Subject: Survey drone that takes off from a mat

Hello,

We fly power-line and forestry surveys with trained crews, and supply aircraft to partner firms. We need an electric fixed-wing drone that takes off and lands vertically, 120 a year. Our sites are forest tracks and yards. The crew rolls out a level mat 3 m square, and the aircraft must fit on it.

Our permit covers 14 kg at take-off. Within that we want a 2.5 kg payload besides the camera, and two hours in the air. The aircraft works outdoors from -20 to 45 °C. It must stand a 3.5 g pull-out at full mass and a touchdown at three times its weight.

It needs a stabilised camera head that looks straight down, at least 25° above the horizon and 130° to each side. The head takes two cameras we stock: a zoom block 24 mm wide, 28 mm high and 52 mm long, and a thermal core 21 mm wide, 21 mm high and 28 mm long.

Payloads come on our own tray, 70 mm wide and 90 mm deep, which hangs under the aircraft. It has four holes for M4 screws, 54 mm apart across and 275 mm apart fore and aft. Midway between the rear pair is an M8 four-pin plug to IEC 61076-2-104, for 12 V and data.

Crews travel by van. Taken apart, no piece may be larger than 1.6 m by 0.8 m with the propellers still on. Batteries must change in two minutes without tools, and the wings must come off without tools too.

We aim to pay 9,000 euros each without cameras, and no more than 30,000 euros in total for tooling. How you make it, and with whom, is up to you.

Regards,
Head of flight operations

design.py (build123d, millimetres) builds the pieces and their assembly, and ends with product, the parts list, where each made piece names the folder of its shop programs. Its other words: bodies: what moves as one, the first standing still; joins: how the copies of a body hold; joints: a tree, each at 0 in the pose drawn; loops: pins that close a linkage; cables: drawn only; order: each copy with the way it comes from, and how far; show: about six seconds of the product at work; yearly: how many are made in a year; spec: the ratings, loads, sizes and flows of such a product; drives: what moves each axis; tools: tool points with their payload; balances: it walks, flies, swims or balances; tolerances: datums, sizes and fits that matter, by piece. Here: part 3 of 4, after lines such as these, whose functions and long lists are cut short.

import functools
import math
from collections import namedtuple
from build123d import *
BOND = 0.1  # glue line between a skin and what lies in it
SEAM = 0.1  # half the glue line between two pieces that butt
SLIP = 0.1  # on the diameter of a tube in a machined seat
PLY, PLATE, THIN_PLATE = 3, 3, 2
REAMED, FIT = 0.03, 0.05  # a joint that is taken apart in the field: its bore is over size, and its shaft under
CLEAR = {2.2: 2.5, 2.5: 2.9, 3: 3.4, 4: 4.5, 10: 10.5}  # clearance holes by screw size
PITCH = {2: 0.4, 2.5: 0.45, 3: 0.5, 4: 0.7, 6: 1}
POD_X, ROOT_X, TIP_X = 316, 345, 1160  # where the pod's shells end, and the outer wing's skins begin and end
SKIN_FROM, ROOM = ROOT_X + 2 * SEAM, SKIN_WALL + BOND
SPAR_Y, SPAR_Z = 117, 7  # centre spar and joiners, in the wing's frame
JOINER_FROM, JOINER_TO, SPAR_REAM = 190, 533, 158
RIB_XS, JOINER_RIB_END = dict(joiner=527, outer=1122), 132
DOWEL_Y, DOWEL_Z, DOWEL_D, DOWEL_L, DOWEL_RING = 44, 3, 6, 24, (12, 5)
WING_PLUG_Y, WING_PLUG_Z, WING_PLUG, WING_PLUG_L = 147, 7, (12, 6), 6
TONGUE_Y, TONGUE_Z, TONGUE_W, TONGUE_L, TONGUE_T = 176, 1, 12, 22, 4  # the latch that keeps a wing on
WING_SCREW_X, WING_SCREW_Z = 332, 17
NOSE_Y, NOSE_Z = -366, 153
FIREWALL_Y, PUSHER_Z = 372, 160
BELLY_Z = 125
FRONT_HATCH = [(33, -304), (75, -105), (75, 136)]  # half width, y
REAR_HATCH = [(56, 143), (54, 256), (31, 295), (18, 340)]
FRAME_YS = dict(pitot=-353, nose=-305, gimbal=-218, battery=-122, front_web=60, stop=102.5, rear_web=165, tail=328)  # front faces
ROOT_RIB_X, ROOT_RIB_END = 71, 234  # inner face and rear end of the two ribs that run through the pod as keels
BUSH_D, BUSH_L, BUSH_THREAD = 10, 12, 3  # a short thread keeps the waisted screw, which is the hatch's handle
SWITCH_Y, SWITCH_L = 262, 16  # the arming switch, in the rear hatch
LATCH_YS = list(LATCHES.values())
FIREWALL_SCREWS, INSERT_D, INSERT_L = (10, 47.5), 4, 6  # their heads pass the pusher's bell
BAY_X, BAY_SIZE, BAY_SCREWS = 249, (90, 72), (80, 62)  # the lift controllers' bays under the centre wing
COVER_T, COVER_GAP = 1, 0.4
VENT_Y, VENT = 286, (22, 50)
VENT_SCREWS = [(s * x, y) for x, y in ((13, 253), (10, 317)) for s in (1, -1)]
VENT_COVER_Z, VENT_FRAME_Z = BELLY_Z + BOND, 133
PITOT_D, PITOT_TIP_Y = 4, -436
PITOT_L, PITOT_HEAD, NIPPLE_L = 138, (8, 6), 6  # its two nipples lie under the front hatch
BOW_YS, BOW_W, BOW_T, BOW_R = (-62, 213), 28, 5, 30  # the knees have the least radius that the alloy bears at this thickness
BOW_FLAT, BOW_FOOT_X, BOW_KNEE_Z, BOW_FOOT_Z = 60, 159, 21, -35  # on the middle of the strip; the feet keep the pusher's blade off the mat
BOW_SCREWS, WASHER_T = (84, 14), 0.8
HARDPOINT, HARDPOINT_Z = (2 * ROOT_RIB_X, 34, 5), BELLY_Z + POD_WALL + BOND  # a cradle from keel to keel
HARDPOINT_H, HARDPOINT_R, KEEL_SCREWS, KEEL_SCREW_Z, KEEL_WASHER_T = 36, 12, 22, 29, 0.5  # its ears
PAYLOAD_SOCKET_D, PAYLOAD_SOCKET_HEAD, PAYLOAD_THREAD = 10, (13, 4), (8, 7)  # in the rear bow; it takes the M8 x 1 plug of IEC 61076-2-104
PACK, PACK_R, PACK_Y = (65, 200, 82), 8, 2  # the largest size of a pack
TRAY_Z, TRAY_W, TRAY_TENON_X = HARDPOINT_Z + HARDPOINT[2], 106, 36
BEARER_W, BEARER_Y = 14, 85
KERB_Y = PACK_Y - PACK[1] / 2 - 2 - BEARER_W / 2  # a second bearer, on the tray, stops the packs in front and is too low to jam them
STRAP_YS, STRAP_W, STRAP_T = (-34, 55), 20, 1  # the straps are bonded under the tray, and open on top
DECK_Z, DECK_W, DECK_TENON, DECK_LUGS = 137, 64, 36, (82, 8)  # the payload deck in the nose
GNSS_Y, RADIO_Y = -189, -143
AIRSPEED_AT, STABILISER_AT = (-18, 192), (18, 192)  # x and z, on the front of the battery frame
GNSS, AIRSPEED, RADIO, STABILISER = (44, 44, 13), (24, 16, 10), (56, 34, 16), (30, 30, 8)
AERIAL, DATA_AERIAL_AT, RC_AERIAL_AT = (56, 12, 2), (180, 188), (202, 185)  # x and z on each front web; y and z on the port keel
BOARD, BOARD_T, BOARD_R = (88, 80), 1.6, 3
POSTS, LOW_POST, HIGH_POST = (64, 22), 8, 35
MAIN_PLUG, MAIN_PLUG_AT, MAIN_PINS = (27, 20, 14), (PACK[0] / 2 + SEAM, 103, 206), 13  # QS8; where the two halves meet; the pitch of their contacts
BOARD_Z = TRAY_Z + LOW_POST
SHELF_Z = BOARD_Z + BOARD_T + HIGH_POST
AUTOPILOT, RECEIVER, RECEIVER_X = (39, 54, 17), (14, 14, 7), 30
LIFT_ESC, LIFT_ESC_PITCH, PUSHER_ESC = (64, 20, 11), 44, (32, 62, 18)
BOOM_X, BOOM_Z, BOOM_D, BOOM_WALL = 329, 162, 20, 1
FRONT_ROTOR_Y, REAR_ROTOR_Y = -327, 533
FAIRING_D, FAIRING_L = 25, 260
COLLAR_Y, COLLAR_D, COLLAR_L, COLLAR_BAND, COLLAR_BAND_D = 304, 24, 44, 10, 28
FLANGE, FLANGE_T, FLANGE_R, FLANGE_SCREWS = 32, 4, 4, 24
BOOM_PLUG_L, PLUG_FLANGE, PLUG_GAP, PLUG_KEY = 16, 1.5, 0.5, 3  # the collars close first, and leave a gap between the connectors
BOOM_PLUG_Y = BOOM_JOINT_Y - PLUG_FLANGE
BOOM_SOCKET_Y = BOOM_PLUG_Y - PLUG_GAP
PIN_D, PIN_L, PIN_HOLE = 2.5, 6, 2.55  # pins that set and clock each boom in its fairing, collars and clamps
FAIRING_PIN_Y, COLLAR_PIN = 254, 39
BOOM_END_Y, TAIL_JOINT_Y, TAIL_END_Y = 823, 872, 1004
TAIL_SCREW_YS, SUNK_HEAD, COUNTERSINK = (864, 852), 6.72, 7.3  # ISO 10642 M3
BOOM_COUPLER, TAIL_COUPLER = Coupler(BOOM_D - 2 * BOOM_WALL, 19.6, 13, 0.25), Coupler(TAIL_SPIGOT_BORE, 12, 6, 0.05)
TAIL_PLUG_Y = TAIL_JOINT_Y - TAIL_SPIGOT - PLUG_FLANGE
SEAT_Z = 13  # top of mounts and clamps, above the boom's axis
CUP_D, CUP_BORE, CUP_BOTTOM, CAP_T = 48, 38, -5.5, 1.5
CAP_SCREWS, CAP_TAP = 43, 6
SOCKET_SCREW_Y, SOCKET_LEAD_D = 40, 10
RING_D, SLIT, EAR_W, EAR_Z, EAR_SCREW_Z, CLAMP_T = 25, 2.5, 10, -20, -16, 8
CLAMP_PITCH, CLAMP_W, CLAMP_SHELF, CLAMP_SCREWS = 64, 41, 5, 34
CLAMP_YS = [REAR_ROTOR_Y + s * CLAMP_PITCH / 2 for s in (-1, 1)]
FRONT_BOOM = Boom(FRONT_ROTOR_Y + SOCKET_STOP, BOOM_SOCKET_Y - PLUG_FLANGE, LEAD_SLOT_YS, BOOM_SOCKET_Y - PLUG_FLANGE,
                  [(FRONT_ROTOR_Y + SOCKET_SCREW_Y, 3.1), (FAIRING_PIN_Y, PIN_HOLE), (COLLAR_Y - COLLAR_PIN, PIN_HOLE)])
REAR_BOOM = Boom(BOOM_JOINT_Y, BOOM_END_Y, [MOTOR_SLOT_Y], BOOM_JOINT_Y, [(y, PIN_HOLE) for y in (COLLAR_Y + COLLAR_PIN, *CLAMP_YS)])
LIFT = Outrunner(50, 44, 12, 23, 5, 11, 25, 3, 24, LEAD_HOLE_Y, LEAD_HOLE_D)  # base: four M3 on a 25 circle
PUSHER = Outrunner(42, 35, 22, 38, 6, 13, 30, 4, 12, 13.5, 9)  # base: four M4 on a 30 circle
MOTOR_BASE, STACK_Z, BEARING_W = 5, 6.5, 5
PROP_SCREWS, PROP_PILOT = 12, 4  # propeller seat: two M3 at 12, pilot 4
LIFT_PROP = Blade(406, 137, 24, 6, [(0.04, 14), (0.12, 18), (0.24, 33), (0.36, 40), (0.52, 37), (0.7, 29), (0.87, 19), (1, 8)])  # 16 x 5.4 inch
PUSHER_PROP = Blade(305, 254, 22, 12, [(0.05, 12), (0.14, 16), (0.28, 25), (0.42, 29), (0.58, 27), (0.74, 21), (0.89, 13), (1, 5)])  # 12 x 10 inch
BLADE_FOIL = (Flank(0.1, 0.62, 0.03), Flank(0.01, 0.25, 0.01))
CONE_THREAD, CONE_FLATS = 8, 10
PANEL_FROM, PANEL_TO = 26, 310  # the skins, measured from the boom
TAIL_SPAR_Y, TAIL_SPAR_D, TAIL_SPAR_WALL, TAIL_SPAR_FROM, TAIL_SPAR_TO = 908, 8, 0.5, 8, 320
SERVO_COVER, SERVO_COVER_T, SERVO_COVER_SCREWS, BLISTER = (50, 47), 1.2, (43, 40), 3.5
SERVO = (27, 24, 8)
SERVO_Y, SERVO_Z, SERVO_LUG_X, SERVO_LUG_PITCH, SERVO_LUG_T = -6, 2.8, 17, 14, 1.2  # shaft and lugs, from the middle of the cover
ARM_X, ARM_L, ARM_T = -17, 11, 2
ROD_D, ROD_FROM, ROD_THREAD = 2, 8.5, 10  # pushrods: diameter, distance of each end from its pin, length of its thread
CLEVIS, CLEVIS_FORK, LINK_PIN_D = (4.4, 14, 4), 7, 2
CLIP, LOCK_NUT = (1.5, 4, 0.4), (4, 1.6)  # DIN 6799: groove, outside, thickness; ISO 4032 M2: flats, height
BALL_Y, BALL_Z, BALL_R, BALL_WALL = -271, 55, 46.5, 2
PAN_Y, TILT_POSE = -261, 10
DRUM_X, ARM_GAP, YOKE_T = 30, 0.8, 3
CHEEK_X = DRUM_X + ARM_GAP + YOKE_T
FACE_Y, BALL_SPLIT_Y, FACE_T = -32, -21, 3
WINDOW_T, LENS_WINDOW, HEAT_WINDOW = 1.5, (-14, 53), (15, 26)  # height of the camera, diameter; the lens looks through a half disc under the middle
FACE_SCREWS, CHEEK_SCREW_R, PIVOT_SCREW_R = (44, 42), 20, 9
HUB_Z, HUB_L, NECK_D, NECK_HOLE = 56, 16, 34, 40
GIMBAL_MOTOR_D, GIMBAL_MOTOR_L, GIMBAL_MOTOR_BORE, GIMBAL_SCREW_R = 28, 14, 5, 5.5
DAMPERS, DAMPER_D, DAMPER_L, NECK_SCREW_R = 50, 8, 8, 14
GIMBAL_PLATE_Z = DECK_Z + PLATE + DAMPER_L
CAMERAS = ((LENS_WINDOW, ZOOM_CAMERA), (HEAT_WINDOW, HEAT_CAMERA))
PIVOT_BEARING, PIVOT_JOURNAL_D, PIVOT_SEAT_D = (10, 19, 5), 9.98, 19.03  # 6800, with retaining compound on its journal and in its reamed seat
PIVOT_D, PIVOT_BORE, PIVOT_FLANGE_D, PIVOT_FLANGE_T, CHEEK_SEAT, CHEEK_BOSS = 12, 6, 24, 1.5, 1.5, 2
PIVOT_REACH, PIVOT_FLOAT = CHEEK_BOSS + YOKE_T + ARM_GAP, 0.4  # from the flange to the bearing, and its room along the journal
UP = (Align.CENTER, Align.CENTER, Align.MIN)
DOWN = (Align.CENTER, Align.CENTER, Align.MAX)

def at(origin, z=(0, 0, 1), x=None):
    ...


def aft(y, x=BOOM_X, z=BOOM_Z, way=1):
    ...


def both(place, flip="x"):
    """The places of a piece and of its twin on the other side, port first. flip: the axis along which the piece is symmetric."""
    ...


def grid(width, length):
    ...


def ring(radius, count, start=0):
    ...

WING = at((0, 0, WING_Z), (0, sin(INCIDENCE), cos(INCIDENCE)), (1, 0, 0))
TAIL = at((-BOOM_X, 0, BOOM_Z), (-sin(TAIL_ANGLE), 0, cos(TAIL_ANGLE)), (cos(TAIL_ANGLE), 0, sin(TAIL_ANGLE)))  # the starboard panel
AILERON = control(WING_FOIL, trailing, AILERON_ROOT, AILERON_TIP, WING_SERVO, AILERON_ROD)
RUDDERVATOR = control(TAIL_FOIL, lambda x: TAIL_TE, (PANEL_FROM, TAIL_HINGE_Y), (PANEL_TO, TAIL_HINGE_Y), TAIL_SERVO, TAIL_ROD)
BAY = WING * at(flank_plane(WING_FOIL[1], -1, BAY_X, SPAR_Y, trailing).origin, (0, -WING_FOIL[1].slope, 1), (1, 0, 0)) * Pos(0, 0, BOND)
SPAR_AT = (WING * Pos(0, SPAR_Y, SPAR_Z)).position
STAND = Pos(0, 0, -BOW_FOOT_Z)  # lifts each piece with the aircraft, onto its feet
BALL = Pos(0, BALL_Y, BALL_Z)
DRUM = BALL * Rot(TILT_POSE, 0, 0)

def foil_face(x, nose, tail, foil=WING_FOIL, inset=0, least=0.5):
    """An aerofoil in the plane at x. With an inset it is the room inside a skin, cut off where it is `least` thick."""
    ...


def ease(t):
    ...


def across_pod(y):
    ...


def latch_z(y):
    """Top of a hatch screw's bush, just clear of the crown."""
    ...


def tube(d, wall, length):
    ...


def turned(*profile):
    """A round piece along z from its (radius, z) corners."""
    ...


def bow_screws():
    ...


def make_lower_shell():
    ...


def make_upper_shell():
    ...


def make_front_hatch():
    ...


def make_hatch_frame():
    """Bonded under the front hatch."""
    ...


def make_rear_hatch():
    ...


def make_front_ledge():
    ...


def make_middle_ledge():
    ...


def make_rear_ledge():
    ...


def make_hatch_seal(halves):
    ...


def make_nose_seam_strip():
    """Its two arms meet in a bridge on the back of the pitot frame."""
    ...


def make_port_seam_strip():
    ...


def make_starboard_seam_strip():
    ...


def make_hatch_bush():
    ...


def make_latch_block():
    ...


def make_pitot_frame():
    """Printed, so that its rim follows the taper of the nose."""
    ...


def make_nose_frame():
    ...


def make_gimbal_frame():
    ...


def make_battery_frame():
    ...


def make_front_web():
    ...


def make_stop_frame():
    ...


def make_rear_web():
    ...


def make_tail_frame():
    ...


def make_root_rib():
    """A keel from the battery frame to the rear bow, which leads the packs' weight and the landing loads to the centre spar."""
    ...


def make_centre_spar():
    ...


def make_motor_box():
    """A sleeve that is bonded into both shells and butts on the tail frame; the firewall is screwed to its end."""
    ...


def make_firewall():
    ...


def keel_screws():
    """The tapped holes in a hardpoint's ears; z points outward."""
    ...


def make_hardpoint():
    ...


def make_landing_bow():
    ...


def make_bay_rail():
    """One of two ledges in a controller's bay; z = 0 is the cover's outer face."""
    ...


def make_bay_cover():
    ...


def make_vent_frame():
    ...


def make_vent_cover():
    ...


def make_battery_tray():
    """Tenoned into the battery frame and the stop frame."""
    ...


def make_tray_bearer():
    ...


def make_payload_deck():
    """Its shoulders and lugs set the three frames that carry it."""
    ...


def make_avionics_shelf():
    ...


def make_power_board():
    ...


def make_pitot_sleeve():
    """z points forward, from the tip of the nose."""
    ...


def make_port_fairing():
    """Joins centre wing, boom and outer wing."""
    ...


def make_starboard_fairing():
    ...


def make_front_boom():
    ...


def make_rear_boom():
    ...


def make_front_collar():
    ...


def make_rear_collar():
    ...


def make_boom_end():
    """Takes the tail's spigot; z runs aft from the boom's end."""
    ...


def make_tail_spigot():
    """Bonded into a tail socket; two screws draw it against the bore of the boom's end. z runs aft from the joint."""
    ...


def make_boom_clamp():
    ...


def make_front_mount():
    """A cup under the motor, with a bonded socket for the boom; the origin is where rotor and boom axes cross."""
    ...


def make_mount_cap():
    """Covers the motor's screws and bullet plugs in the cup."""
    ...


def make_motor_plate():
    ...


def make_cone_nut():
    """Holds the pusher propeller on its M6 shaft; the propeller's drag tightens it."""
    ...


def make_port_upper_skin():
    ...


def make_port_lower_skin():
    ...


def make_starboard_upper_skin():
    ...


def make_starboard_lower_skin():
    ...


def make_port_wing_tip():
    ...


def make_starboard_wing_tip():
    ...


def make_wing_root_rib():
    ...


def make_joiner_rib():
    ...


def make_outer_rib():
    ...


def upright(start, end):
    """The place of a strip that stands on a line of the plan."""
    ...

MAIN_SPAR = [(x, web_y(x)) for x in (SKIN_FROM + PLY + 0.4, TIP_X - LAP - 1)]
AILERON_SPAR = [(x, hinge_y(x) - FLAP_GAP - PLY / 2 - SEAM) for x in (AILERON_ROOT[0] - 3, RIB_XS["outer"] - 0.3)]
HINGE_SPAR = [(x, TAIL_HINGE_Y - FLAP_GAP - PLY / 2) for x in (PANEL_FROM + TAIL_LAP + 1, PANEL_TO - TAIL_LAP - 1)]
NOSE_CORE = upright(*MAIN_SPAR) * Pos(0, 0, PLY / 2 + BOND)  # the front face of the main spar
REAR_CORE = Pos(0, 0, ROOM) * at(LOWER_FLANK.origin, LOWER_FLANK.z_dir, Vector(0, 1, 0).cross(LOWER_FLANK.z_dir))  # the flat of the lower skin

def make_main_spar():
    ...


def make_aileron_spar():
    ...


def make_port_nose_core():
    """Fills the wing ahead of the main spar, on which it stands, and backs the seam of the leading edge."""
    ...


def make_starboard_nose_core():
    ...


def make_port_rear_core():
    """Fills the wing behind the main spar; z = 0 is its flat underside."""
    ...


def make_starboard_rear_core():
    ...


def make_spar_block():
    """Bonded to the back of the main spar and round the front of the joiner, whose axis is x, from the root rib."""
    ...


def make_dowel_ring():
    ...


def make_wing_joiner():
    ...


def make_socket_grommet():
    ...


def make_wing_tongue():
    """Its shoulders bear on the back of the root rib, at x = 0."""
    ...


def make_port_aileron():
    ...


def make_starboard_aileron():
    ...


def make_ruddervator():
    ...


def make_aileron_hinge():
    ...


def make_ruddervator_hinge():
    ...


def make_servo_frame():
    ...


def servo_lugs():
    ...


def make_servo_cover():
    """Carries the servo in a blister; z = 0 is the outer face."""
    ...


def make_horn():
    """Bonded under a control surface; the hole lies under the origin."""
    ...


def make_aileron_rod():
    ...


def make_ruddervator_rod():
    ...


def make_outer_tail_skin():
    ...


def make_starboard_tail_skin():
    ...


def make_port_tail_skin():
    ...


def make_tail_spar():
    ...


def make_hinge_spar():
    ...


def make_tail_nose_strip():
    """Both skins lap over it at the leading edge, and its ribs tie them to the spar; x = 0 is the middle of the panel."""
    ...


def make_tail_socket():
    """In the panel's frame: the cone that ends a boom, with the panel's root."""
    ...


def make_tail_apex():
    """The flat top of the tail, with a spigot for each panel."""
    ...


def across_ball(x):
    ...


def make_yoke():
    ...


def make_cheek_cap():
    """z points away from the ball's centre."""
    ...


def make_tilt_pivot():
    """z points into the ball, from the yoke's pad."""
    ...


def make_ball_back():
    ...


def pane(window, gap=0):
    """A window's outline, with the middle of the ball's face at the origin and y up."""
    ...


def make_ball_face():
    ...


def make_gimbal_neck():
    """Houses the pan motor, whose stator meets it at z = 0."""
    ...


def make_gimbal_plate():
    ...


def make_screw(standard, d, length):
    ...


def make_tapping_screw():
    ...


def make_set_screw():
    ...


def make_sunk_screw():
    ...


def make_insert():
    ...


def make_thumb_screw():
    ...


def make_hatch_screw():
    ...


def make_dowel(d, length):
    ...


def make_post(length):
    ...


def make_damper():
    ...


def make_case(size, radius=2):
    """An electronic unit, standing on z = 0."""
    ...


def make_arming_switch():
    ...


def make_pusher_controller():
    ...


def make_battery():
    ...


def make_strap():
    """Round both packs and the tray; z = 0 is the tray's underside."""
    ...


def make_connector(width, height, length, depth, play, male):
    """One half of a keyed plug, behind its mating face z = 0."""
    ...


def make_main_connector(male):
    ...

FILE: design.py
def make_wing_connector(male):
    return make_connector(*WING_PLUG, WING_PLUG_L, 4, 0.15, male)


def make_coupler(sizes, male):
    """One half of a round connector, behind its face z = 0, with a flange that stops on the end of its tube and a flat on its nose."""
    nose = sizes.nose / 2 - sizes.play * male
    with BuildPart() as half:
        Cylinder(sizes.bore / 2 - BOND, BOOM_PLUG_L, align=DOWN)
        Cylinder(sizes.flange / 2, PLUG_FLANGE, align=DOWN)
        if sizes is BOOM_COUPLER:  # the key
            with Locations((0, sizes.bore / 2 * (1 if male else -1))):
                Box(PLUG_KEY - SLIP, 1.2, PLUG_FLANGE + PLUG_KEY, align=DOWN)
        with BuildSketch():
            Circle(nose)
            with Locations((nose - 1, 0)):
                Rectangle(2, 2 * nose, align=(Align.MIN, Align.CENTER), mode=Mode.SUBTRACT)
        extrude(amount=5.8 if male else -6, mode=Mode.ADD if male else Mode.SUBTRACT)
        if male:
            chamfer(half.edges().group_by(Axis.Z)[-1], 0.8)
    return half.part


def make_payload_socket():
    """Its head lies on the hardpoint, at z = 0, and its mouth is flush with the underside of the bow."""
    r, (head, height), mouth = PAYLOAD_SOCKET_D / 2, PAYLOAD_SOCKET_HEAD, BELLY_Z - BOW_T - TRAY_Z
    bore, depth = PAYLOAD_THREAD
    return turned((0, mouth + depth), (bore / 2, mouth + depth), (bore / 2, mouth), (r, mouth), (r, 0), (head / 2, 0), (head / 2, height), (0, height))


def make_pitot_tube():
    """z points forward, from the tips of the two nipples."""
    r, head, shoulder = PITOT_D / 2, PITOT_HEAD[0] / 2, NIPPLE_L + PITOT_HEAD[1]
    with BuildPart() as probe:
        add(turned((0, NIPPLE_L), (head, NIPPLE_L), (head, shoulder), (r, shoulder), (r, PITOT_L - 5), (0.9, PITOT_L), (0.6, PITOT_L), (0.6, shoulder), (0, shoulder)))
        with Locations(*ring(1.6, 2)):
            Cylinder(1, NIPPLE_L, align=UP)
            Cylinder(0.5, NIPPLE_L, align=UP, mode=Mode.SUBTRACT)
    return probe.part


def make_motor_base(motor):
    top = STACK_Z + motor.stack
    with BuildPart() as base:
        Cylinder(motor.d / 2 - 0.5, MOTOR_BASE, align=UP)
        Cylinder(motor.bearing / 2 + 1.5, top, align=UP)
        Hole(motor.bearing / 2 - 1)
        Cylinder(motor.bearing / 2, BEARING_W + 1, align=UP, mode=Mode.SUBTRACT)
        with Locations((0, 0, top)):
            Cylinder(motor.bearing / 2, BEARING_W, align=DOWN, mode=Mode.SUBTRACT)
        with Locations(*ring(motor.circle / 2, 4, 45)):
            Hole(motor.thread / 2)
        with Locations(*ring(motor.window_r, 4)):  # for the leads, and for air
            Hole(motor.window_d / 2)
    return base.part


def make_motor_stator(motor):
    """The laminated stack with a coil on each tooth."""
    inner, outer = motor.bearing / 2 + 1.5, motor.stator_d / 2
    tooth = math.pi * motor.stator_d / motor.slots
    with BuildPart() as stator:
        with BuildSketch(Plane.XY.offset(STACK_Z)):
            Circle(outer)
            with PolarLocations(outer, motor.slots, 180 / motor.slots):
                Rectangle(14, tooth / 4, mode=Mode.SUBTRACT)
            Circle(inner, mode=Mode.SUBTRACT)
        extrude(amount=motor.stack)
        with Locations((0, 0, STACK_Z + motor.stack / 2)):
            with PolarLocations(outer - 4, motor.slots):
                Box(5, tooth / 2, motor.stack + 1.6)
    return stator.part


def make_motor_bearing(motor):
    return tube(motor.bearing, (motor.bearing - motor.shaft - 0.04) / 2, BEARING_W)


def make_motor_bell(motor):
    """Magnet ring, spoked top and shaft."""
    r, magnets, shaft, hub, top = motor.d / 2, motor.stator_d / 2 + 0.4, motor.shaft / 2, STACK_Z + motor.stack + 0.1, motor.height - 1.5
    nose = (PROP_PILOT / 2, 4) if motor is LIFT else (shaft, PUSHER_PROP.hub_t + CONE_THREAD)
    with BuildPart() as bell:
        add(turned((0, 0.2), (shaft + 1, 0.2), (shaft + 1, 0.9), (shaft, 0.9), (shaft, hub), (10, hub), (10, top - 1.8), (magnets, top - 1.8), (magnets, MOTOR_BASE + 0.6),
                   (r, MOTOR_BASE + 0.6), (r, top - 1), (r - 1, top), (11, top), (11, motor.height), (nose[0], motor.height), (nose[0], motor.height + nose[1]), (0, motor.height + nose[1])))
        with Locations((0, 0, top)):
            with PolarLocations((magnets + 11) / 2, 8, 22.5):
                Cylinder((magnets - 13) / 2, 5, mode=Mode.SUBTRACT)
        if motor is LIFT:
            with Locations(*ring(PROP_SCREWS / 2, 2)):
                Hole(3 / 2)
    return bell.part


def make_propeller(prop, hand):
    """Thrust along +z; hand 1 turns anticlockwise about it."""
    def station(share, chord):
        r = share * prop.d / 2
        pitch = math.degrees(math.atan(prop.pitch / (2 * math.pi * r))) * ease(share / 0.3)
        return Pos(0, 0, prop.hub_t / 2) * Rot(-pitch, 0, 0) * foil_face(r, -0.35 * chord, 0.65 * chord, BLADE_FOIL)

    with BuildPart() as blade:
        loft([station(*row) for row in prop.rows])
    with BuildPart() as propeller:
        Cylinder(prop.hub_d / 2, prop.hub_t, align=UP)
        with PolarLocations(0, 2):
            add(blade.part.mirror(Plane.XZ) if hand > 0 else blade.part)
        Hole((PROP_PILOT if prop is LIFT_PROP else PUSHER.shaft) / 2 + SLIP / 2)
        if prop is LIFT_PROP:
            with Locations(*ring(PROP_SCREWS / 2, 2)):
                Hole(3.2 / 2)
    return propeller.part


def make_servo_case():
    """The origin lies on the shaft's axis, SERVO_Y from the middle of the cover."""
    with BuildPart() as case:
        with Locations((0, -SERVO_Y, 0)):
            Box(*SERVO)
            with Locations(*servo_lugs()):
                Box(7, 5.5, SERVO_LUG_T)
                Hole(CLEAR[2.2] / 2)
        with Locations(across_ball(-SERVO[0] / 2).location):
            Cylinder(1.53, 6, align=UP, mode=Mode.SUBTRACT)
    return case.part


def make_servo_arm():
    with BuildPart() as arm:
        with BuildSketch(across_ball(ARM_X)):
            Circle(3)
            SlotCenterPoint((0, -ARM_L / 2), (0, -ARM_L), 4.5)
            with Locations((0, -ARM_L)):
                Circle((LINK_PIN_D + REAMED) / 2, mode=Mode.SUBTRACT)
        extrude(amount=ARM_T / 2, both=True)
        with Locations(across_ball(ARM_X).location):
            Cylinder(1.5, -ARM_X - SERVO[0] / 2 + 5.9, align=UP)
    return arm.part


def make_clevis():
    """Its pin lies along x, and its thread along y."""
    width, length, height = CLEVIS
    with BuildPart() as clevis:
        with BuildSketch(Plane.YZ):
            Circle(height / 2)
            Rectangle(length, height, align=(Align.MIN, Align.CENTER))
            Circle((LINK_PIN_D + REAMED) / 2, mode=Mode.SUBTRACT)
        extrude(amount=width / 2, both=True)
        Box(ARM_T + 0.2, 2 * CLEVIS_FORK, height, mode=Mode.SUBTRACT)
        with Locations(aft(CLEVIS_FORK, 0, 0)):
            Cylinder(ROD_D / 2, length, align=UP, mode=Mode.SUBTRACT)
    return clevis.part


def make_clevis_pin():
    """z = 0 is the middle of the clevis."""
    r, groove, half = LINK_PIN_D / 2, CLIP[0] / 2, CLEVIS[0] / 2
    collar_z = half + CLIP[2] + 0.1
    return turned((0, -half - 0.8), (1.7, -half - 0.8), (1.7, -half), (r, -half), (r, half), (groove, half), (groove, collar_z), (r, collar_z), (r, collar_z + 0.8), (0, collar_z + 0.8))


def make_keeper():
    groove, outside, thickness = CLIP
    with BuildPart() as clip:
        add(tube(outside, (outside - groove) / 2, thickness))
        Box(outside, 0.85 * groove, 1, align=(Align.MIN, Align.CENTER, Align.MIN), mode=Mode.SUBTRACT)
    return clip.part


def make_lock_nut():
    with BuildPart() as nut:
        with BuildSketch():
            RegularPolygon(LOCK_NUT[0] / 2, 6, major_radius=False)
            Circle(ROD_D / 2, mode=Mode.SUBTRACT)
        extrude(amount=LOCK_NUT[1])
    return nut.part


def make_gimbal_stator():
    with BuildPart() as stator:
        add(turned((3.53, 0), (GIMBAL_MOTOR_D / 2, 0), (GIMBAL_MOTOR_D / 2, 4), (11.5, 4), (11.5, 9.9), (3.53, 9.9)))
        with Locations(*ring(GIMBAL_SCREW_R, 3)):
            Cylinder(2.5 / 2, 3.8, align=UP, mode=Mode.SUBTRACT)
    return stator.part


def make_gimbal_rotor():
    r, bore = GIMBAL_MOTOR_D / 2, GIMBAL_MOTOR_BORE / 2
    with BuildPart() as rotor:
        add(turned((bore, 0.5), (3.5, 0.5), (3.5, 10), (11.8, 10), (11.8, 4.4), (r, 4.4), (r, GIMBAL_MOTOR_L), (bore, GIMBAL_MOTOR_L)))
        with Locations(*[(x, y, GIMBAL_MOTOR_L) for x, y in ring(GIMBAL_SCREW_R, 3)]):
            Cylinder(2.5 / 2, 3.8, align=DOWN, mode=Mode.SUBTRACT)
    return rotor.part


def make_camera(window, size):
    """Looks along -y from its front face, y = 0."""
    with BuildPart() as camera:
        Box(*size, align=(Align.CENTER, Align.MIN, Align.CENTER))
        with Locations(at((0, 0, 0), (0, -1, 0))):
            Cylinder(min(window[1] - 4, size[0] - 3) / 2 - 0.5, 1, align=UP)
    return camera.part


def make_window(window):
    with BuildPart() as glass:
        extrude(pane(window), amount=WINDOW_T, dir=(0, 0, -1))
    return glass.part


# ================================================================ places
def on_controls(frame_name, flip, shift=Location()):
    """One place at each control surface: port and starboard aileron, port and starboard ruddervator."""
    return [place for panel, surface in ((WING, AILERON), (TAIL, RUDDERVATOR)) for place in both(panel * getattr(surface, frame_name) * shift, flip)]


def screws_at_controls(spots, z, way):
    places = [on_controls("servo", "x", at((x, y, z), (0, 0, way))) for x, y in spots]
    return [pair[k] for k in range(4) for pair in places]


def at_clevises(shift):
    """One place at each end of each link: the four at the servos, then the four at the horns."""
    return [*on_controls("link", "y", shift), *on_controls("link_end", "y", shift)]


def frame_place(name):
    return across_pod(FRAME_YS[name] + PLY).location


def rib_places(x):
    return [WING * Plane.YZ.offset(inner).location for inner in (x, -x - PLY)]


def pitched(joint, points):
    return [joint * Pos(*point) for point in points]


DOWNWARD = Rot(180, 0, 0)
MOUNTS = both(Pos(BOOM_X, FRONT_ROTOR_Y, BOOM_Z))
CLAMPS = [Pos(s * BOOM_X, y, BOOM_Z) for s in (1, -1) for y in CLAMP_YS]

PIN_TOPS = [(FAIRING_PIN_Y, FAIRING_D / 2), (COLLAR_Y - COLLAR_PIN, COLLAR_BAND_D / 2), (COLLAR_Y + COLLAR_PIN, COLLAR_D / 2), *[(y, SEAT_Z) for y in CLAMP_YS]]
HARDPOINTS = [Pos(0, y, HARDPOINT_Z) for y in BOW_YS]
EAR_HOLES = [hardpoint * place for hardpoint in HARDPOINTS for place in keel_screws()]
MOTOR_PLATES = both(Pos(BOOM_X, REAR_ROTOR_Y, BOOM_Z + SEAT_Z))
LIFT_MOTORS = [place * Pos(0, 0, z) * Rot(0, 0, 90) for places, z in ((MOUNTS, SEAT_Z), (MOTOR_PLATES, PLATE)) for place in places]
LIFT_HANDS = (-1, 1, 1, -1)
LIFT_PROPS = [place * Pos(0, 0, LIFT.height) for place in LIFT_MOTORS]
PUSHER_MOTOR = aft(FIREWALL_Y, 0, PUSHER_Z)
PUSHER_NUT_Y = FIREWALL_Y + PUSHER.height + PUSHER_PROP.hub_t
BAYS = both(BAY)
WING_JOINT = WING * Plane.YZ.offset(ROOT_X).location
PAN_MOTOR_Z = BALL_Z + HUB_Z + GIMBAL_MOTOR_L
PAN_STATOR, PAN_ROTOR = (at((0, PAN_Y, PAN_MOTOR_Z), (0, 0, -1), x) for x in ((0, -1, 0), (-1, 0, 0)))
TILT_STATOR, TILT_ROTOR = (part * at((DRUM_X + ARM_GAP, 0, 0), (-1, 0, 0), x) for part, x in ((BALL, (0, 1, 0)), (DRUM, (0, 0, 1))))
CHEEKS = [BALL * at((0, 0, 0), (s, 0, 0), (0, s, 0)) for s in (1, -1)]
PIVOT = BALL * across_ball(-CHEEK_X - CHEEK_BOSS).location
DECK_TOP = DECK_Z + PLATE
SHELF_TOP = SHELF_Z + THIN_PLATE


def bearings(motor):
    return [(0, 0, 1), (0, 0, STACK_Z + motor.stack - BEARING_W)]


def screws_in(place, spots, z, way=1):
    """Screws whose heads bear on the level z of a place, on its upper (1) or lower (-1) side."""
    return [place * Pos(x, y, z) * (DOWNWARD if way < 0 else Location()) for x, y in spots]


def each(places, piece):
    return [STAND * place * piece for place in places]


if __name__ == "__main__":
    m3x6, m3x8, m3x10 = make_screw("ISO7380", 3, 6), make_screw("ISO4762", 3, 8), make_screw("ISO4762", 3, 10)
    cover_screw, small_screw = make_tapping_screw(), make_screw("ISO7380", 2.5, 6)
    assembly = Compound(children=[
        # pod
        STAND * make_lower_shell(),  # Pod lower shell-1
        STAND * make_upper_shell(),  # Pod upper shell-1
        STAND * make_front_hatch(),  # Front hatch-1
        STAND * make_rear_hatch(),  # Rear hatch-1
        STAND * make_hatch_frame(),  # Hatch frame-1
        STAND * make_front_ledge(),  # Front hatch ledge-1
        STAND * make_middle_ledge(),  # Middle hatch ledge-1
        STAND * make_rear_ledge(),  # Rear hatch ledge-1
        STAND * make_hatch_seal(FRONT_HATCH),  # Front hatch seal-1
        STAND * make_hatch_seal(REAR_HATCH),  # Rear hatch seal-1
        STAND * make_nose_seam_strip(),  # Nose seam strip-1
        STAND * make_port_seam_strip(),  # Port seam strip-1
        STAND * make_starboard_seam_strip(),  # Starboard seam strip-1
        *each([Pos(0, y, latch_z(y)) for y in LATCH_YS], make_hatch_bush()),  # Hatch bush
        *each([Pos(0, y, latch_z(y) - BUSH_L) for y in LATCH_YS], make_latch_block()),  # Latch block
        *each([Pos(0, y, latch_z(y)) for y in LATCH_YS], make_hatch_screw()),  # Hatch screw
        STAND * make_pitot_frame(),  # Pitot frame-1
        STAND * frame_place("nose") * make_nose_frame(),  # Nose frame-1
        STAND * frame_place("gimbal") * make_gimbal_frame(),  # Gimbal frame-1
        STAND * frame_place("battery") * make_battery_frame(),  # Battery frame-1
        *each([frame_place("front_web"), Rot(0, 0, 180) * across_pod(-FRAME_YS["front_web"]).location], make_front_web()),  # Front web
        STAND * frame_place("stop") * make_stop_frame(),  # Stop frame-1
        STAND * frame_place("rear_web") * make_rear_web(),  # Rear web-1
        STAND * frame_place("tail") * make_tail_frame(),  # Tail frame-1
        *each([Plane.YZ.offset(x).location for x in (ROOT_RIB_X, -ROOT_RIB_X - PLY)], make_root_rib()),  # Pod rib
        STAND * make_motor_box(),  # Motor box-1
        *each(screws_in(PUSHER_MOTOR, grid(*FIREWALL_SCREWS), -PLATE), make_insert()),  # Box insert
        STAND * across_pod(FIREWALL_Y).location * make_firewall(),  # Firewall-1
        *each(screws_in(PUSHER_MOTOR, grid(*FIREWALL_SCREWS), 0), m3x8),  # Firewall screw, nylon patch
        STAND * at((0.5 - ROOT_X, SPAR_AT.Y, SPAR_AT.Z), (1, 0, 0)) * make_centre_spar(),  # Centre spar-1
        *each(HARDPOINTS, make_hardpoint()),  # Hardpoint
        *each([place * Pos(0, 0, PLY) for place in EAR_HOLES], tube(7, (7 - 3.2) / 2, KEEL_WASHER_T)),  # Keel washer
        *each([place * Pos(0, 0, PLY + KEEL_WASHER_T) for place in EAR_HOLES], make_screw("ISO7380", 3, 8)),  # Keel screw, thread lock
        STAND * Pos(0, BOW_YS[1], TRAY_Z) * make_payload_socket(),  # Payload socket-1
        *each([Pos(0, y, 0) for y in BOW_YS], make_landing_bow()),  # Landing bow
        *each(screws_in(Location(), bow_screws(), BELLY_Z - BOW_T, -1), tube(9, (9 - 4.3) / 2, WASHER_T)),  # Bow washer
        *each(screws_in(Location(), bow_screws(), BELLY_Z - BOW_T - WASHER_T, -1), make_screw("ISO7380", 4, 12)),  # Bow screw, nylon patch
        *each([Pos(0, BEARER_Y, HARDPOINT_Z), Pos(0, KERB_Y, TRAY_Z + THIN_PLATE)], make_tray_bearer()),  # Tray bearer
        STAND * Pos(0, PACK_Y, TRAY_Z) * make_battery_tray(),  # Battery tray-1
        *each(both(Pos(MAIN_PLUG_AT[0], PACK_Y, TRAY_Z + THIN_PLATE)), make_battery()),  # Battery
        *each([Pos(0, y, TRAY_Z) for y in STRAP_YS], make_strap()),  # Battery strap
        *each(both(aft(MAIN_PLUG_AT[1], MAIN_PLUG_AT[0], MAIN_PLUG_AT[2])), make_main_connector(False)),  # Main socket
        *each(both(aft(MAIN_PLUG_AT[1], MAIN_PLUG_AT[0], MAIN_PLUG_AT[2], -1)), make_main_connector(True)),  # Main plug
        *each([bay * Rot(0, 0, turn) for bay in BAYS for turn in (0, 180)], make_bay_rail()),  # Bay rail
        *each(BAYS, make_bay_cover()),  # Bay cover
        *each([bay * Pos(0, s * LIFT_ESC_PITCH / 2, COVER_T) for bay in BAYS for s in (-1, 1)], make_case(LIFT_ESC)),  # Lift controller
        *each([place for bay in BAYS for place in screws_in(bay, grid(*BAY_SCREWS), 0, -1)], cover_screw),  # Cover screw
        STAND * make_vent_frame(),  # Vent frame-1
        STAND * Pos(0, 0, VENT_COVER_Z) * make_vent_cover(),  # Vent cover-1
        *each(screws_in(Location(), VENT_SCREWS, VENT_COVER_Z, -1), cover_screw),  # Cover screw
        STAND * Pos(0, VENT_Y, VENT_FRAME_Z) * make_pusher_controller(),  # Pusher controller-1
        *each([Pos(x, BOW_YS[1] + y, TRAY_Z) for x, y in grid(*POSTS)], make_post(LOW_POST)),  # Low post
        STAND * Pos(0, BOW_YS[1], BOARD_Z) * make_power_board(),  # Power board-1
        *each([Pos(x, BOW_YS[1] + y, BOARD_Z + BOARD_T) for x, y in grid(*POSTS)], make_post(HIGH_POST)),  # High post
        STAND * Pos(0, BOW_YS[1], SHELF_Z) * make_avionics_shelf(),  # Avionics shelf-1
        *each(screws_in(Pos(0, BOW_YS[1]), grid(*POSTS), SHELF_TOP), m3x6),  # Deck screw, thread lock
        STAND * Pos(0, BOW_YS[1], SHELF_TOP) * make_case(AUTOPILOT, 4),  # Autopilot-1
        STAND * Pos(RECEIVER_X, BOW_YS[1], SHELF_TOP) * make_case(RECEIVER),  # Radio receiver-1
        STAND * Pos(0, SWITCH_Y, latch_z(SWITCH_Y)) * make_arming_switch(),  # Arming switch-1
        STAND * Pos(0, 0, DECK_Z) * make_payload_deck(),  # Payload deck-1
        STAND * Pos(0, GNSS_Y, DECK_TOP) * make_case(GNSS, 20),  # Satellite receiver-1
        STAND * aft(FRAME_YS["battery"], *AIRSPEED_AT, -1) * make_case(AIRSPEED),  # Airspeed sensor-1
        STAND * aft(FRAME_YS["battery"], *STABILISER_AT, -1) * make_case(STABILISER),  # Gimbal controller-1
        STAND * Pos(0, RADIO_Y, DECK_TOP) * make_case(RADIO, 3),  # Data radio-1
        *each([*both(aft(FRAME_YS["front_web"], *DATA_AERIAL_AT, -1)), at((ROOT_RIB_X, *RC_AERIAL_AT), (-1, 0, 0), (0, 1, 0))], make_case(AERIAL, 1)),  # Aerial
        STAND * aft(NOSE_Y, 0, NOSE_Z, -1) * make_pitot_sleeve(),  # Pitot sleeve-1
        STAND * aft(PITOT_TIP_Y + PITOT_L, 0, NOSE_Z, -1) * make_pitot_tube(),  # Pitot tube-1
        # pusher
        STAND * PUSHER_MOTOR * make_motor_base(PUSHER),  # Pusher motor base-1
        STAND * PUSHER_MOTOR * make_motor_stator(PUSHER),  # Pusher motor stator-1
        *each(pitched(PUSHER_MOTOR, bearings(PUSHER)), make_motor_bearing(PUSHER)),  # Pusher motor bearing
        STAND * PUSHER_MOTOR * make_motor_bell(PUSHER),  # Pusher motor bell-1
        *each(screws_in(PUSHER_MOTOR, ring(PUSHER.circle / 2, 4, 45), -PLATE, -1), make_screw("ISO4762", 4, 8)),  # Pusher screw, thread lock
        STAND * aft(PUSHER_NUT_Y, 0, PUSHER_Z, -1) * make_propeller(PUSHER_PROP, -1),  # Pusher propeller-1
        STAND * aft(PUSHER_NUT_Y, 0, PUSHER_Z) * make_cone_nut(),  # Cone nut-1
        # booms
        STAND * make_port_fairing(),  # Port boom fairing-1
        STAND * make_starboard_fairing(),  # Starboard boom fairing-1
        *each(both(Pos(BOOM_X, FRONT_BOOM.front, BOOM_Z)), make_front_boom()),  # Front boom
        *each(both(Pos(BOOM_X, REAR_BOOM.front, BOOM_Z)), make_rear_boom()),  # Rear boom
        *each(both(aft(COLLAR_Y, way=-1)), make_front_collar()),  # Front collar
        *each(both(aft(COLLAR_Y) * Rot(0, 0, 180)), make_rear_collar()),  # Rear collar
        *each([place for collar_place in both(aft(COLLAR_Y)) for place in screws_in(collar_place, grid(FLANGE_SCREWS, FLANGE_SCREWS), FLANGE_T)], m3x8),  # Collar screw, nylon patch
        *each(both(aft(BOOM_SOCKET_Y)), make_coupler(BOOM_COUPLER, False)),  # Boom socket
        *each(both(aft(BOOM_PLUG_Y, way=-1)), make_coupler(BOOM_COUPLER, True)),  # Boom plug
        *each([Pos(s * BOOM_X, y, BOOM_Z + top - PIN_L - 0.2) for s in (1, -1) for y, top in PIN_TOPS], make_dowel(PIN_D, PIN_L)),  # Boom pin
        *each(both(TAIL * aft(BOOM_END_Y, 0, 0), "y"), make_boom_end()),  # Boom end
        *each(MOUNTS, make_front_mount()),  # Front motor mount
        *each([place * Pos(0, 0, CUP_BOTTOM) for place in MOUNTS], make_mount_cap()),  # Mount cap
        *each([place for mount in MOUNTS for place in screws_in(mount, ring(CAP_SCREWS / 2, 2), CUP_BOTTOM - CAP_T, -1)], small_screw),  # Cap screw, thread lock
        *each(CLAMPS, make_boom_clamp()),  # Boom clamp
        *each([place * at((EAR_W / 2, 0, EAR_SCREW_Z), (1, 0, 0)) for place in CLAMPS], m3x10),  # Clamp screw, thread lock
        *each([place * Pos(0, SOCKET_SCREW_Y, SEAT_Z) for place in MOUNTS], make_set_screw()),  # Set screw, thread lock
        *each(MOTOR_PLATES, make_motor_plate()),  # Motor plate
        *each([place for plate in MOTOR_PLATES for place in screws_in(plate, grid(CLAMP_SCREWS, CLAMP_PITCH), PLATE)], m3x8),  # Motor screw, thread lock
        *each(LIFT_MOTORS, make_motor_base(LIFT)),  # Lift motor base
        *each(LIFT_MOTORS, make_motor_stator(LIFT)),  # Lift motor stator
        *each([place for motor in LIFT_MOTORS for place in pitched(motor, bearings(LIFT))], make_motor_bearing(LIFT)),  # Lift motor bearing
        *each(LIFT_MOTORS, make_motor_bell(LIFT)),  # Lift motor bell
        *each([place for motor in LIFT_MOTORS for place in screws_in(motor, ring(LIFT.circle / 2, 4, 45), -PLATE, -1)], m3x8),  # Motor screw, thread lock
        *each([LIFT_PROPS[0], LIFT_PROPS[3]], make_propeller(LIFT_PROP, -1)),  # Lift propeller CW
        *each([LIFT_PROPS[1], LIFT_PROPS[2]], make_propeller(LIFT_PROP, 1)),  # Lift propeller CCW
        *each([place for prop in LIFT_PROPS for place in screws_in(prop, ring(PROP_SCREWS / 2, 2), LIFT_PROP.hub_t)], m3x10),  # Propeller screw, thread lock
        # outer wings
        STAND * WING * make_port_upper_skin(),  # Port upper wing skin-1
        STAND * WING * make_port_lower_skin(),  # Port lower wing skin-1
        STAND * WING * make_starboard_upper_skin(),  # Starboard upper wing skin-1
        STAND * WING * make_starboard_lower_skin(),  # Starboard lower wing skin-1
        STAND * WING * make_port_wing_tip(),  # Port wing tip-1
        STAND * WING * make_starboard_wing_tip(),  # Starboard wing tip-1
        *each(rib_places(SKIN_FROM), make_wing_root_rib()),  # Wing root rib
        *each(rib_places(RIB_XS["joiner"]), make_joiner_rib()),  # Joiner rib
        *each(rib_places(RIB_XS["outer"]), make_outer_rib()),  # Outer rib
        *each(both(WING * upright(*MAIN_SPAR), "z"), make_main_spar()),  # Main spar
        *each(both(WING * Pos(SKIN_FROM + PLY + SEAM, SPAR_Y, SPAR_Z), "z"), make_spar_block()),  # Spar block
        STAND * WING * NOSE_CORE * make_port_nose_core(),  # Port nose core-1
        STAND * both(WING * NOSE_CORE)[1] * make_starboard_nose_core(),  # Starboard nose core-1
        STAND * WING * REAR_CORE * make_port_rear_core(),  # Port rear core-1
        STAND * both(WING * REAR_CORE)[1] * make_starboard_rear_core(),  # Starboard rear core-1
        *each(both(WING * upright(*AILERON_SPAR), "z"), make_aileron_spar()),  # Aileron spar
        *each(both(WING_JOINT * Pos(SPAR_Y, SPAR_Z, JOINER_FROM - ROOT_X)), make_wing_joiner()),  # Wing joiner
        *each(both(WING_JOINT * Pos(DOWEL_Y, DOWEL_Z, -DOWEL_L / 2)), make_dowel(DOWEL_D, DOWEL_L)),  # Wing dowel
        *each(both(WING_JOINT * Pos(DOWEL_Y, DOWEL_Z, SKIN_FROM + PLY - ROOT_X)), make_dowel_ring()),  # Dowel ring
        *each(both(WING * Pos(SKIN_FROM + PLY, TONGUE_Y, TONGUE_Z), "y"), make_wing_tongue()),  # Wing tongue
        *each(both(WING * Pos(WING_SCREW_X, TONGUE_Y, WING_SCREW_Z)), make_thumb_screw()),  # Thumb screw
        *each(both(WING_JOINT * Pos(WING_PLUG_Y, WING_PLUG_Z), "y"), make_wing_connector(False)),  # Wing socket
        *each(both(WING_JOINT * Pos(WING_PLUG_Y, WING_PLUG_Z, -WING_PLUG_L), "y"), make_socket_grommet()),  # Socket grommet
        *each(both(WING_JOINT * Pos(WING_PLUG_Y, WING_PLUG_Z) * DOWNWARD, "y"), make_wing_connector(True)),  # Wing plug
        # tail
        STAND * make_tail_apex(),  # Tail apex-1
        *each(both(TAIL, "z"), make_tail_socket()),  # Tail socket
        *each(both(TAIL * Pos((PANEL_FROM + PANEL_TO) / 2, 0)), make_outer_tail_skin()),  # Outer tail skin
        STAND * both(TAIL)[0] * make_port_tail_skin(),  # Port inner tail skin-1
        STAND * TAIL * make_starboard_tail_skin(),  # Starboard inner tail skin-1
        *each(both(TAIL * at((TAIL_SPAR_FROM, TAIL_SPAR_Y, 0), (1, 0, 0))), make_tail_spar()),  # Tail spar
        *each(both(TAIL * upright(*HINGE_SPAR), "z"), make_hinge_spar()),  # Hinge spar
        *each(both(TAIL * Pos((PANEL_FROM + PANEL_TO) / 2, 0)), make_tail_nose_strip()),  # Tail nose strip
        *each(both(TAIL * aft(TAIL_JOINT_Y, 0, 0), "y"), make_tail_spigot()),  # Tail spigot
        *each([place for y in TAIL_SCREW_YS for place in both(TAIL * at(((COUNTERSINK - SUNK_HEAD - BOOM_D) / 2, y, 0), (-1, 0, 0)))], make_sunk_screw()),  # Tail screw, nylon patch
        *each(both(TAIL * aft(TAIL_PLUG_Y, 0, 0, -1)), make_coupler(TAIL_COUPLER, True)),  # Tail lead plug
        *each(both(TAIL * aft(TAIL_PLUG_Y, 0, 0)), make_coupler(TAIL_COUPLER, False)),  # Tail lead socket
        # control surfaces
        STAND * on_controls("hinge", "x")[0] * make_port_aileron(),  # Port aileron-1
        STAND * on_controls("hinge", "x")[1] * make_starboard_aileron(),  # Starboard aileron-1
        *each(on_controls("hinge", "x", Pos(RUDDERVATOR.length / 2, 0))[2:], make_ruddervator()),  # Ruddervator
        *each(on_controls("hinge", "x", Pos(AILERON.length / 2, 0))[:2], make_aileron_hinge()),  # Aileron hinge
        *each(on_controls("hinge", "x", Pos(RUDDERVATOR.length / 2, 0))[2:], make_ruddervator_hinge()),  # Ruddervator hinge
        *each(on_controls("servo", "y"), make_servo_frame()),  # Servo frame
        *each(on_controls("servo", "y"), make_servo_cover()),  # Servo cover
        *each(screws_at_controls(grid(*SERVO_COVER_SCREWS), 0, -1), cover_screw),  # Servo screw
        *each(on_controls("servo", "z", Pos(0, SERVO_Y, SERVO_Z)), make_servo_case()),  # Servo case
        *each(on_controls("servo", "y", Pos(0, SERVO_Y, SERVO_Z)), make_servo_arm()),  # Servo arm
        *each(screws_at_controls(servo_lugs(), SERVO_Z + SERVO_LUG_T / 2, 1), cover_screw),  # Servo screw
        *each(on_controls("horn", "x"), make_horn()),  # Horn
        *each(on_controls("link", "z")[:2], make_aileron_rod()),  # Aileron pushrod
        *each(on_controls("link", "z")[2:], make_ruddervator_rod()),  # Ruddervator pushrod
        *each([*on_controls("link", "z"), *on_controls("link_end", "z")], make_clevis()),  # Clevis
        *each(at_clevises(aft(CLEVIS[1], 0, 0)), make_lock_nut()),  # Clevis lock nut
        *each(at_clevises(at((0, 0, 0), (-1, 0, 0))), make_clevis_pin()),  # Clevis pin
        *each(at_clevises(at((-CLEVIS[0] / 2 - 0.05, 0, 0), (-1, 0, 0), (0, 1, 0))), make_keeper()),  # Rod keeper
        # gimbal
        *each([Pos(x, PAN_Y + y, DECK_TOP) for x, y in grid(DAMPERS, DAMPERS)], make_damper()),  # Gimbal damper
        STAND * Pos(0, PAN_Y, GIMBAL_PLATE_Z) * make_gimbal_plate(),  # Gimbal plate-1
        *each(screws_in(Pos(0, PAN_Y), [*grid(DAMPERS, DAMPERS), *ring(NECK_SCREW_R, 4)], GIMBAL_PLATE_Z + THIN_PLATE), m3x6),  # Deck screw, thread lock
        STAND * Pos(0, PAN_Y, PAN_MOTOR_Z) * make_gimbal_neck(),  # Gimbal neck-1
        *each([PAN_STATOR, TILT_STATOR], make_gimbal_stator()),  # Gimbal motor stator
        *each([PAN_ROTOR, TILT_ROTOR], make_gimbal_rotor()),  # Gimbal motor rotor
        *each([place for motor, z, way in ((PAN_STATOR, -PLATE, -1), (PAN_ROTOR, GIMBAL_MOTOR_L + PLATE, 1), (TILT_STATOR, -YOKE_T, -1), (TILT_ROTOR, GIMBAL_MOTOR_L + PLATE, 1))
               for place in screws_in(motor, ring(GIMBAL_SCREW_R, 3), z, way)], small_screw),  # Gimbal screw, thread lock
        STAND * BALL * make_yoke(),  # Gimbal yoke-1
        *each(CHEEKS, make_cheek_cap()),  # Cheek cap
        STAND * PIVOT * make_tilt_pivot(),  # Tilt pivot-1
        *each([place for cheek in CHEEKS for place in screws_in(cheek, ring(CHEEK_SCREW_R, 3, 270), CHEEK_X + CHEEK_BOSS + CHEEK_SEAT)], cover_screw),  # Shell screw
        *each(screws_in(PIVOT, ring(PIVOT_SCREW_R, 3, 90), -PIVOT_FLANGE_T, -1), cover_screw),  # Shell screw
        *each([DRUM * at((x, BALL_SPLIT_Y - CHEEK_SEAT, z), (0, -1, 0)) for x, z in grid(*FACE_SCREWS)], cover_screw),  # Shell screw
        STAND * PIVOT * Pos(0, 0, PIVOT_REACH) * tube(12.9, 1.45, PIVOT_BEARING[2]),  # Tilt bearing inner ring-1
        STAND * PIVOT * Pos(0, 0, PIVOT_REACH) * tube(PIVOT_BEARING[1], 3, PIVOT_BEARING[2]),  # Tilt bearing outer ring-1
        STAND * DRUM * make_ball_back(),  # Ball back-1
        STAND * DRUM * make_ball_face(),  # Ball face-1
        STAND * DRUM * Pos(0, FACE_Y + FACE_T, LENS_WINDOW[0]) * make_camera(*CAMERAS[0]),  # Zoom camera-1
        STAND * DRUM * Pos(0, FACE_Y + FACE_T, HEAT_WINDOW[0]) * make_camera(*CAMERAS[1]),  # Thermal camera-1
        STAND * DRUM * across_pod(FACE_Y).location * make_window(LENS_WINDOW),  # Lens window-1
        STAND * DRUM * across_pod(FACE_Y).location * make_window(HEAT_WINDOW),  # Thermal window-1
    ])


# ================================================================ product
def c(name, *numbers):
    """Names of copies."""
    return [f"{name}-{n}" for n in numbers or (1,)]


def run(name, first, count):
    return c(name, *range(first, first + count))


def point(place, x=0, y=0, z=0):
    return [round(v, 3) for v in (place * Pos(x, y, z)).position]


def way(place, x=0, y=0, z=0):
    return [round(v, 5) for v in (place * Pos(x, y, z)).position - place.position]


def standing(entries):
    """Joints or loads, lifted with the aircraft onto its feet."""
    return [{**entry, "at": [*entry["at"][:2], round(entry["at"][2] - BOW_FOOT_Z, 3)]} for entry in entries]


def made(name, material, finish, **more):
    return {name: {"folder": name.lower().replace(" ", "_"), "material": material, "finish": finish, **more}}


def bought(name, what, finish=None, grams=None, **more):
    return {name: {"bought": what, **({"finish": finish, "grams": grams} if finish else {}), **more}}


def thread(male, d, start, end):
    return {"male": male, "d": d, "pitch": PITCH[d], "from": list(start), "to": list(end)}


def tapped(d, spots, z0, z1):
    return [thread(False, d, (x, y, z0), (x, y, z1)) for x, y in spots]


def outrunner(name, what, motor, grams, bell_threads):
    return {**bought(f"{name} base", what, BLACK, grams[0], material="aluminium 6061-T6", threads=tapped(motor.thread, ring(motor.circle / 2, 4, 45), 0, MOTOR_BASE)),
            **bought(f"{name} stator", what, "copper", grams[1]), **bought(f"{name} bearing", what, "steel", 2),
            **bought(f"{name} bell", what, BLACK, grams[2], material="aluminium 6061-T6", threads=bell_threads)}


WHITE, BLACK, CARBON, BLACK_PLASTIC = "#e6e7e6 paint", "#202221 anodised", "#262827 paint", "black plastic"
ALUMINIUM, STRONG_ALLOY, SHEET_ALLOY = "aluminium 6061-T6", "aluminium 7075-T6", "aluminium 5052-H32"
SIDES = ("Port", "Starboard")
LEDGES, SEAM_STRIPS = [f"{part} hatch ledge" for part in ("Front", "Middle", "Rear")], [f"{part} seam strip" for part in ("Nose", *SIDES)]
SERVO_UNIT = "wing servo 8 mm, 8.4 V 0.55 N m, steel gears 300:1, potentiometer"
GIMBAL_UNIT = "hollow-shaft gimbal motor 28 x 14, 12 V 0.08 N m, with magnetic encoder and driver"

pieces = {}
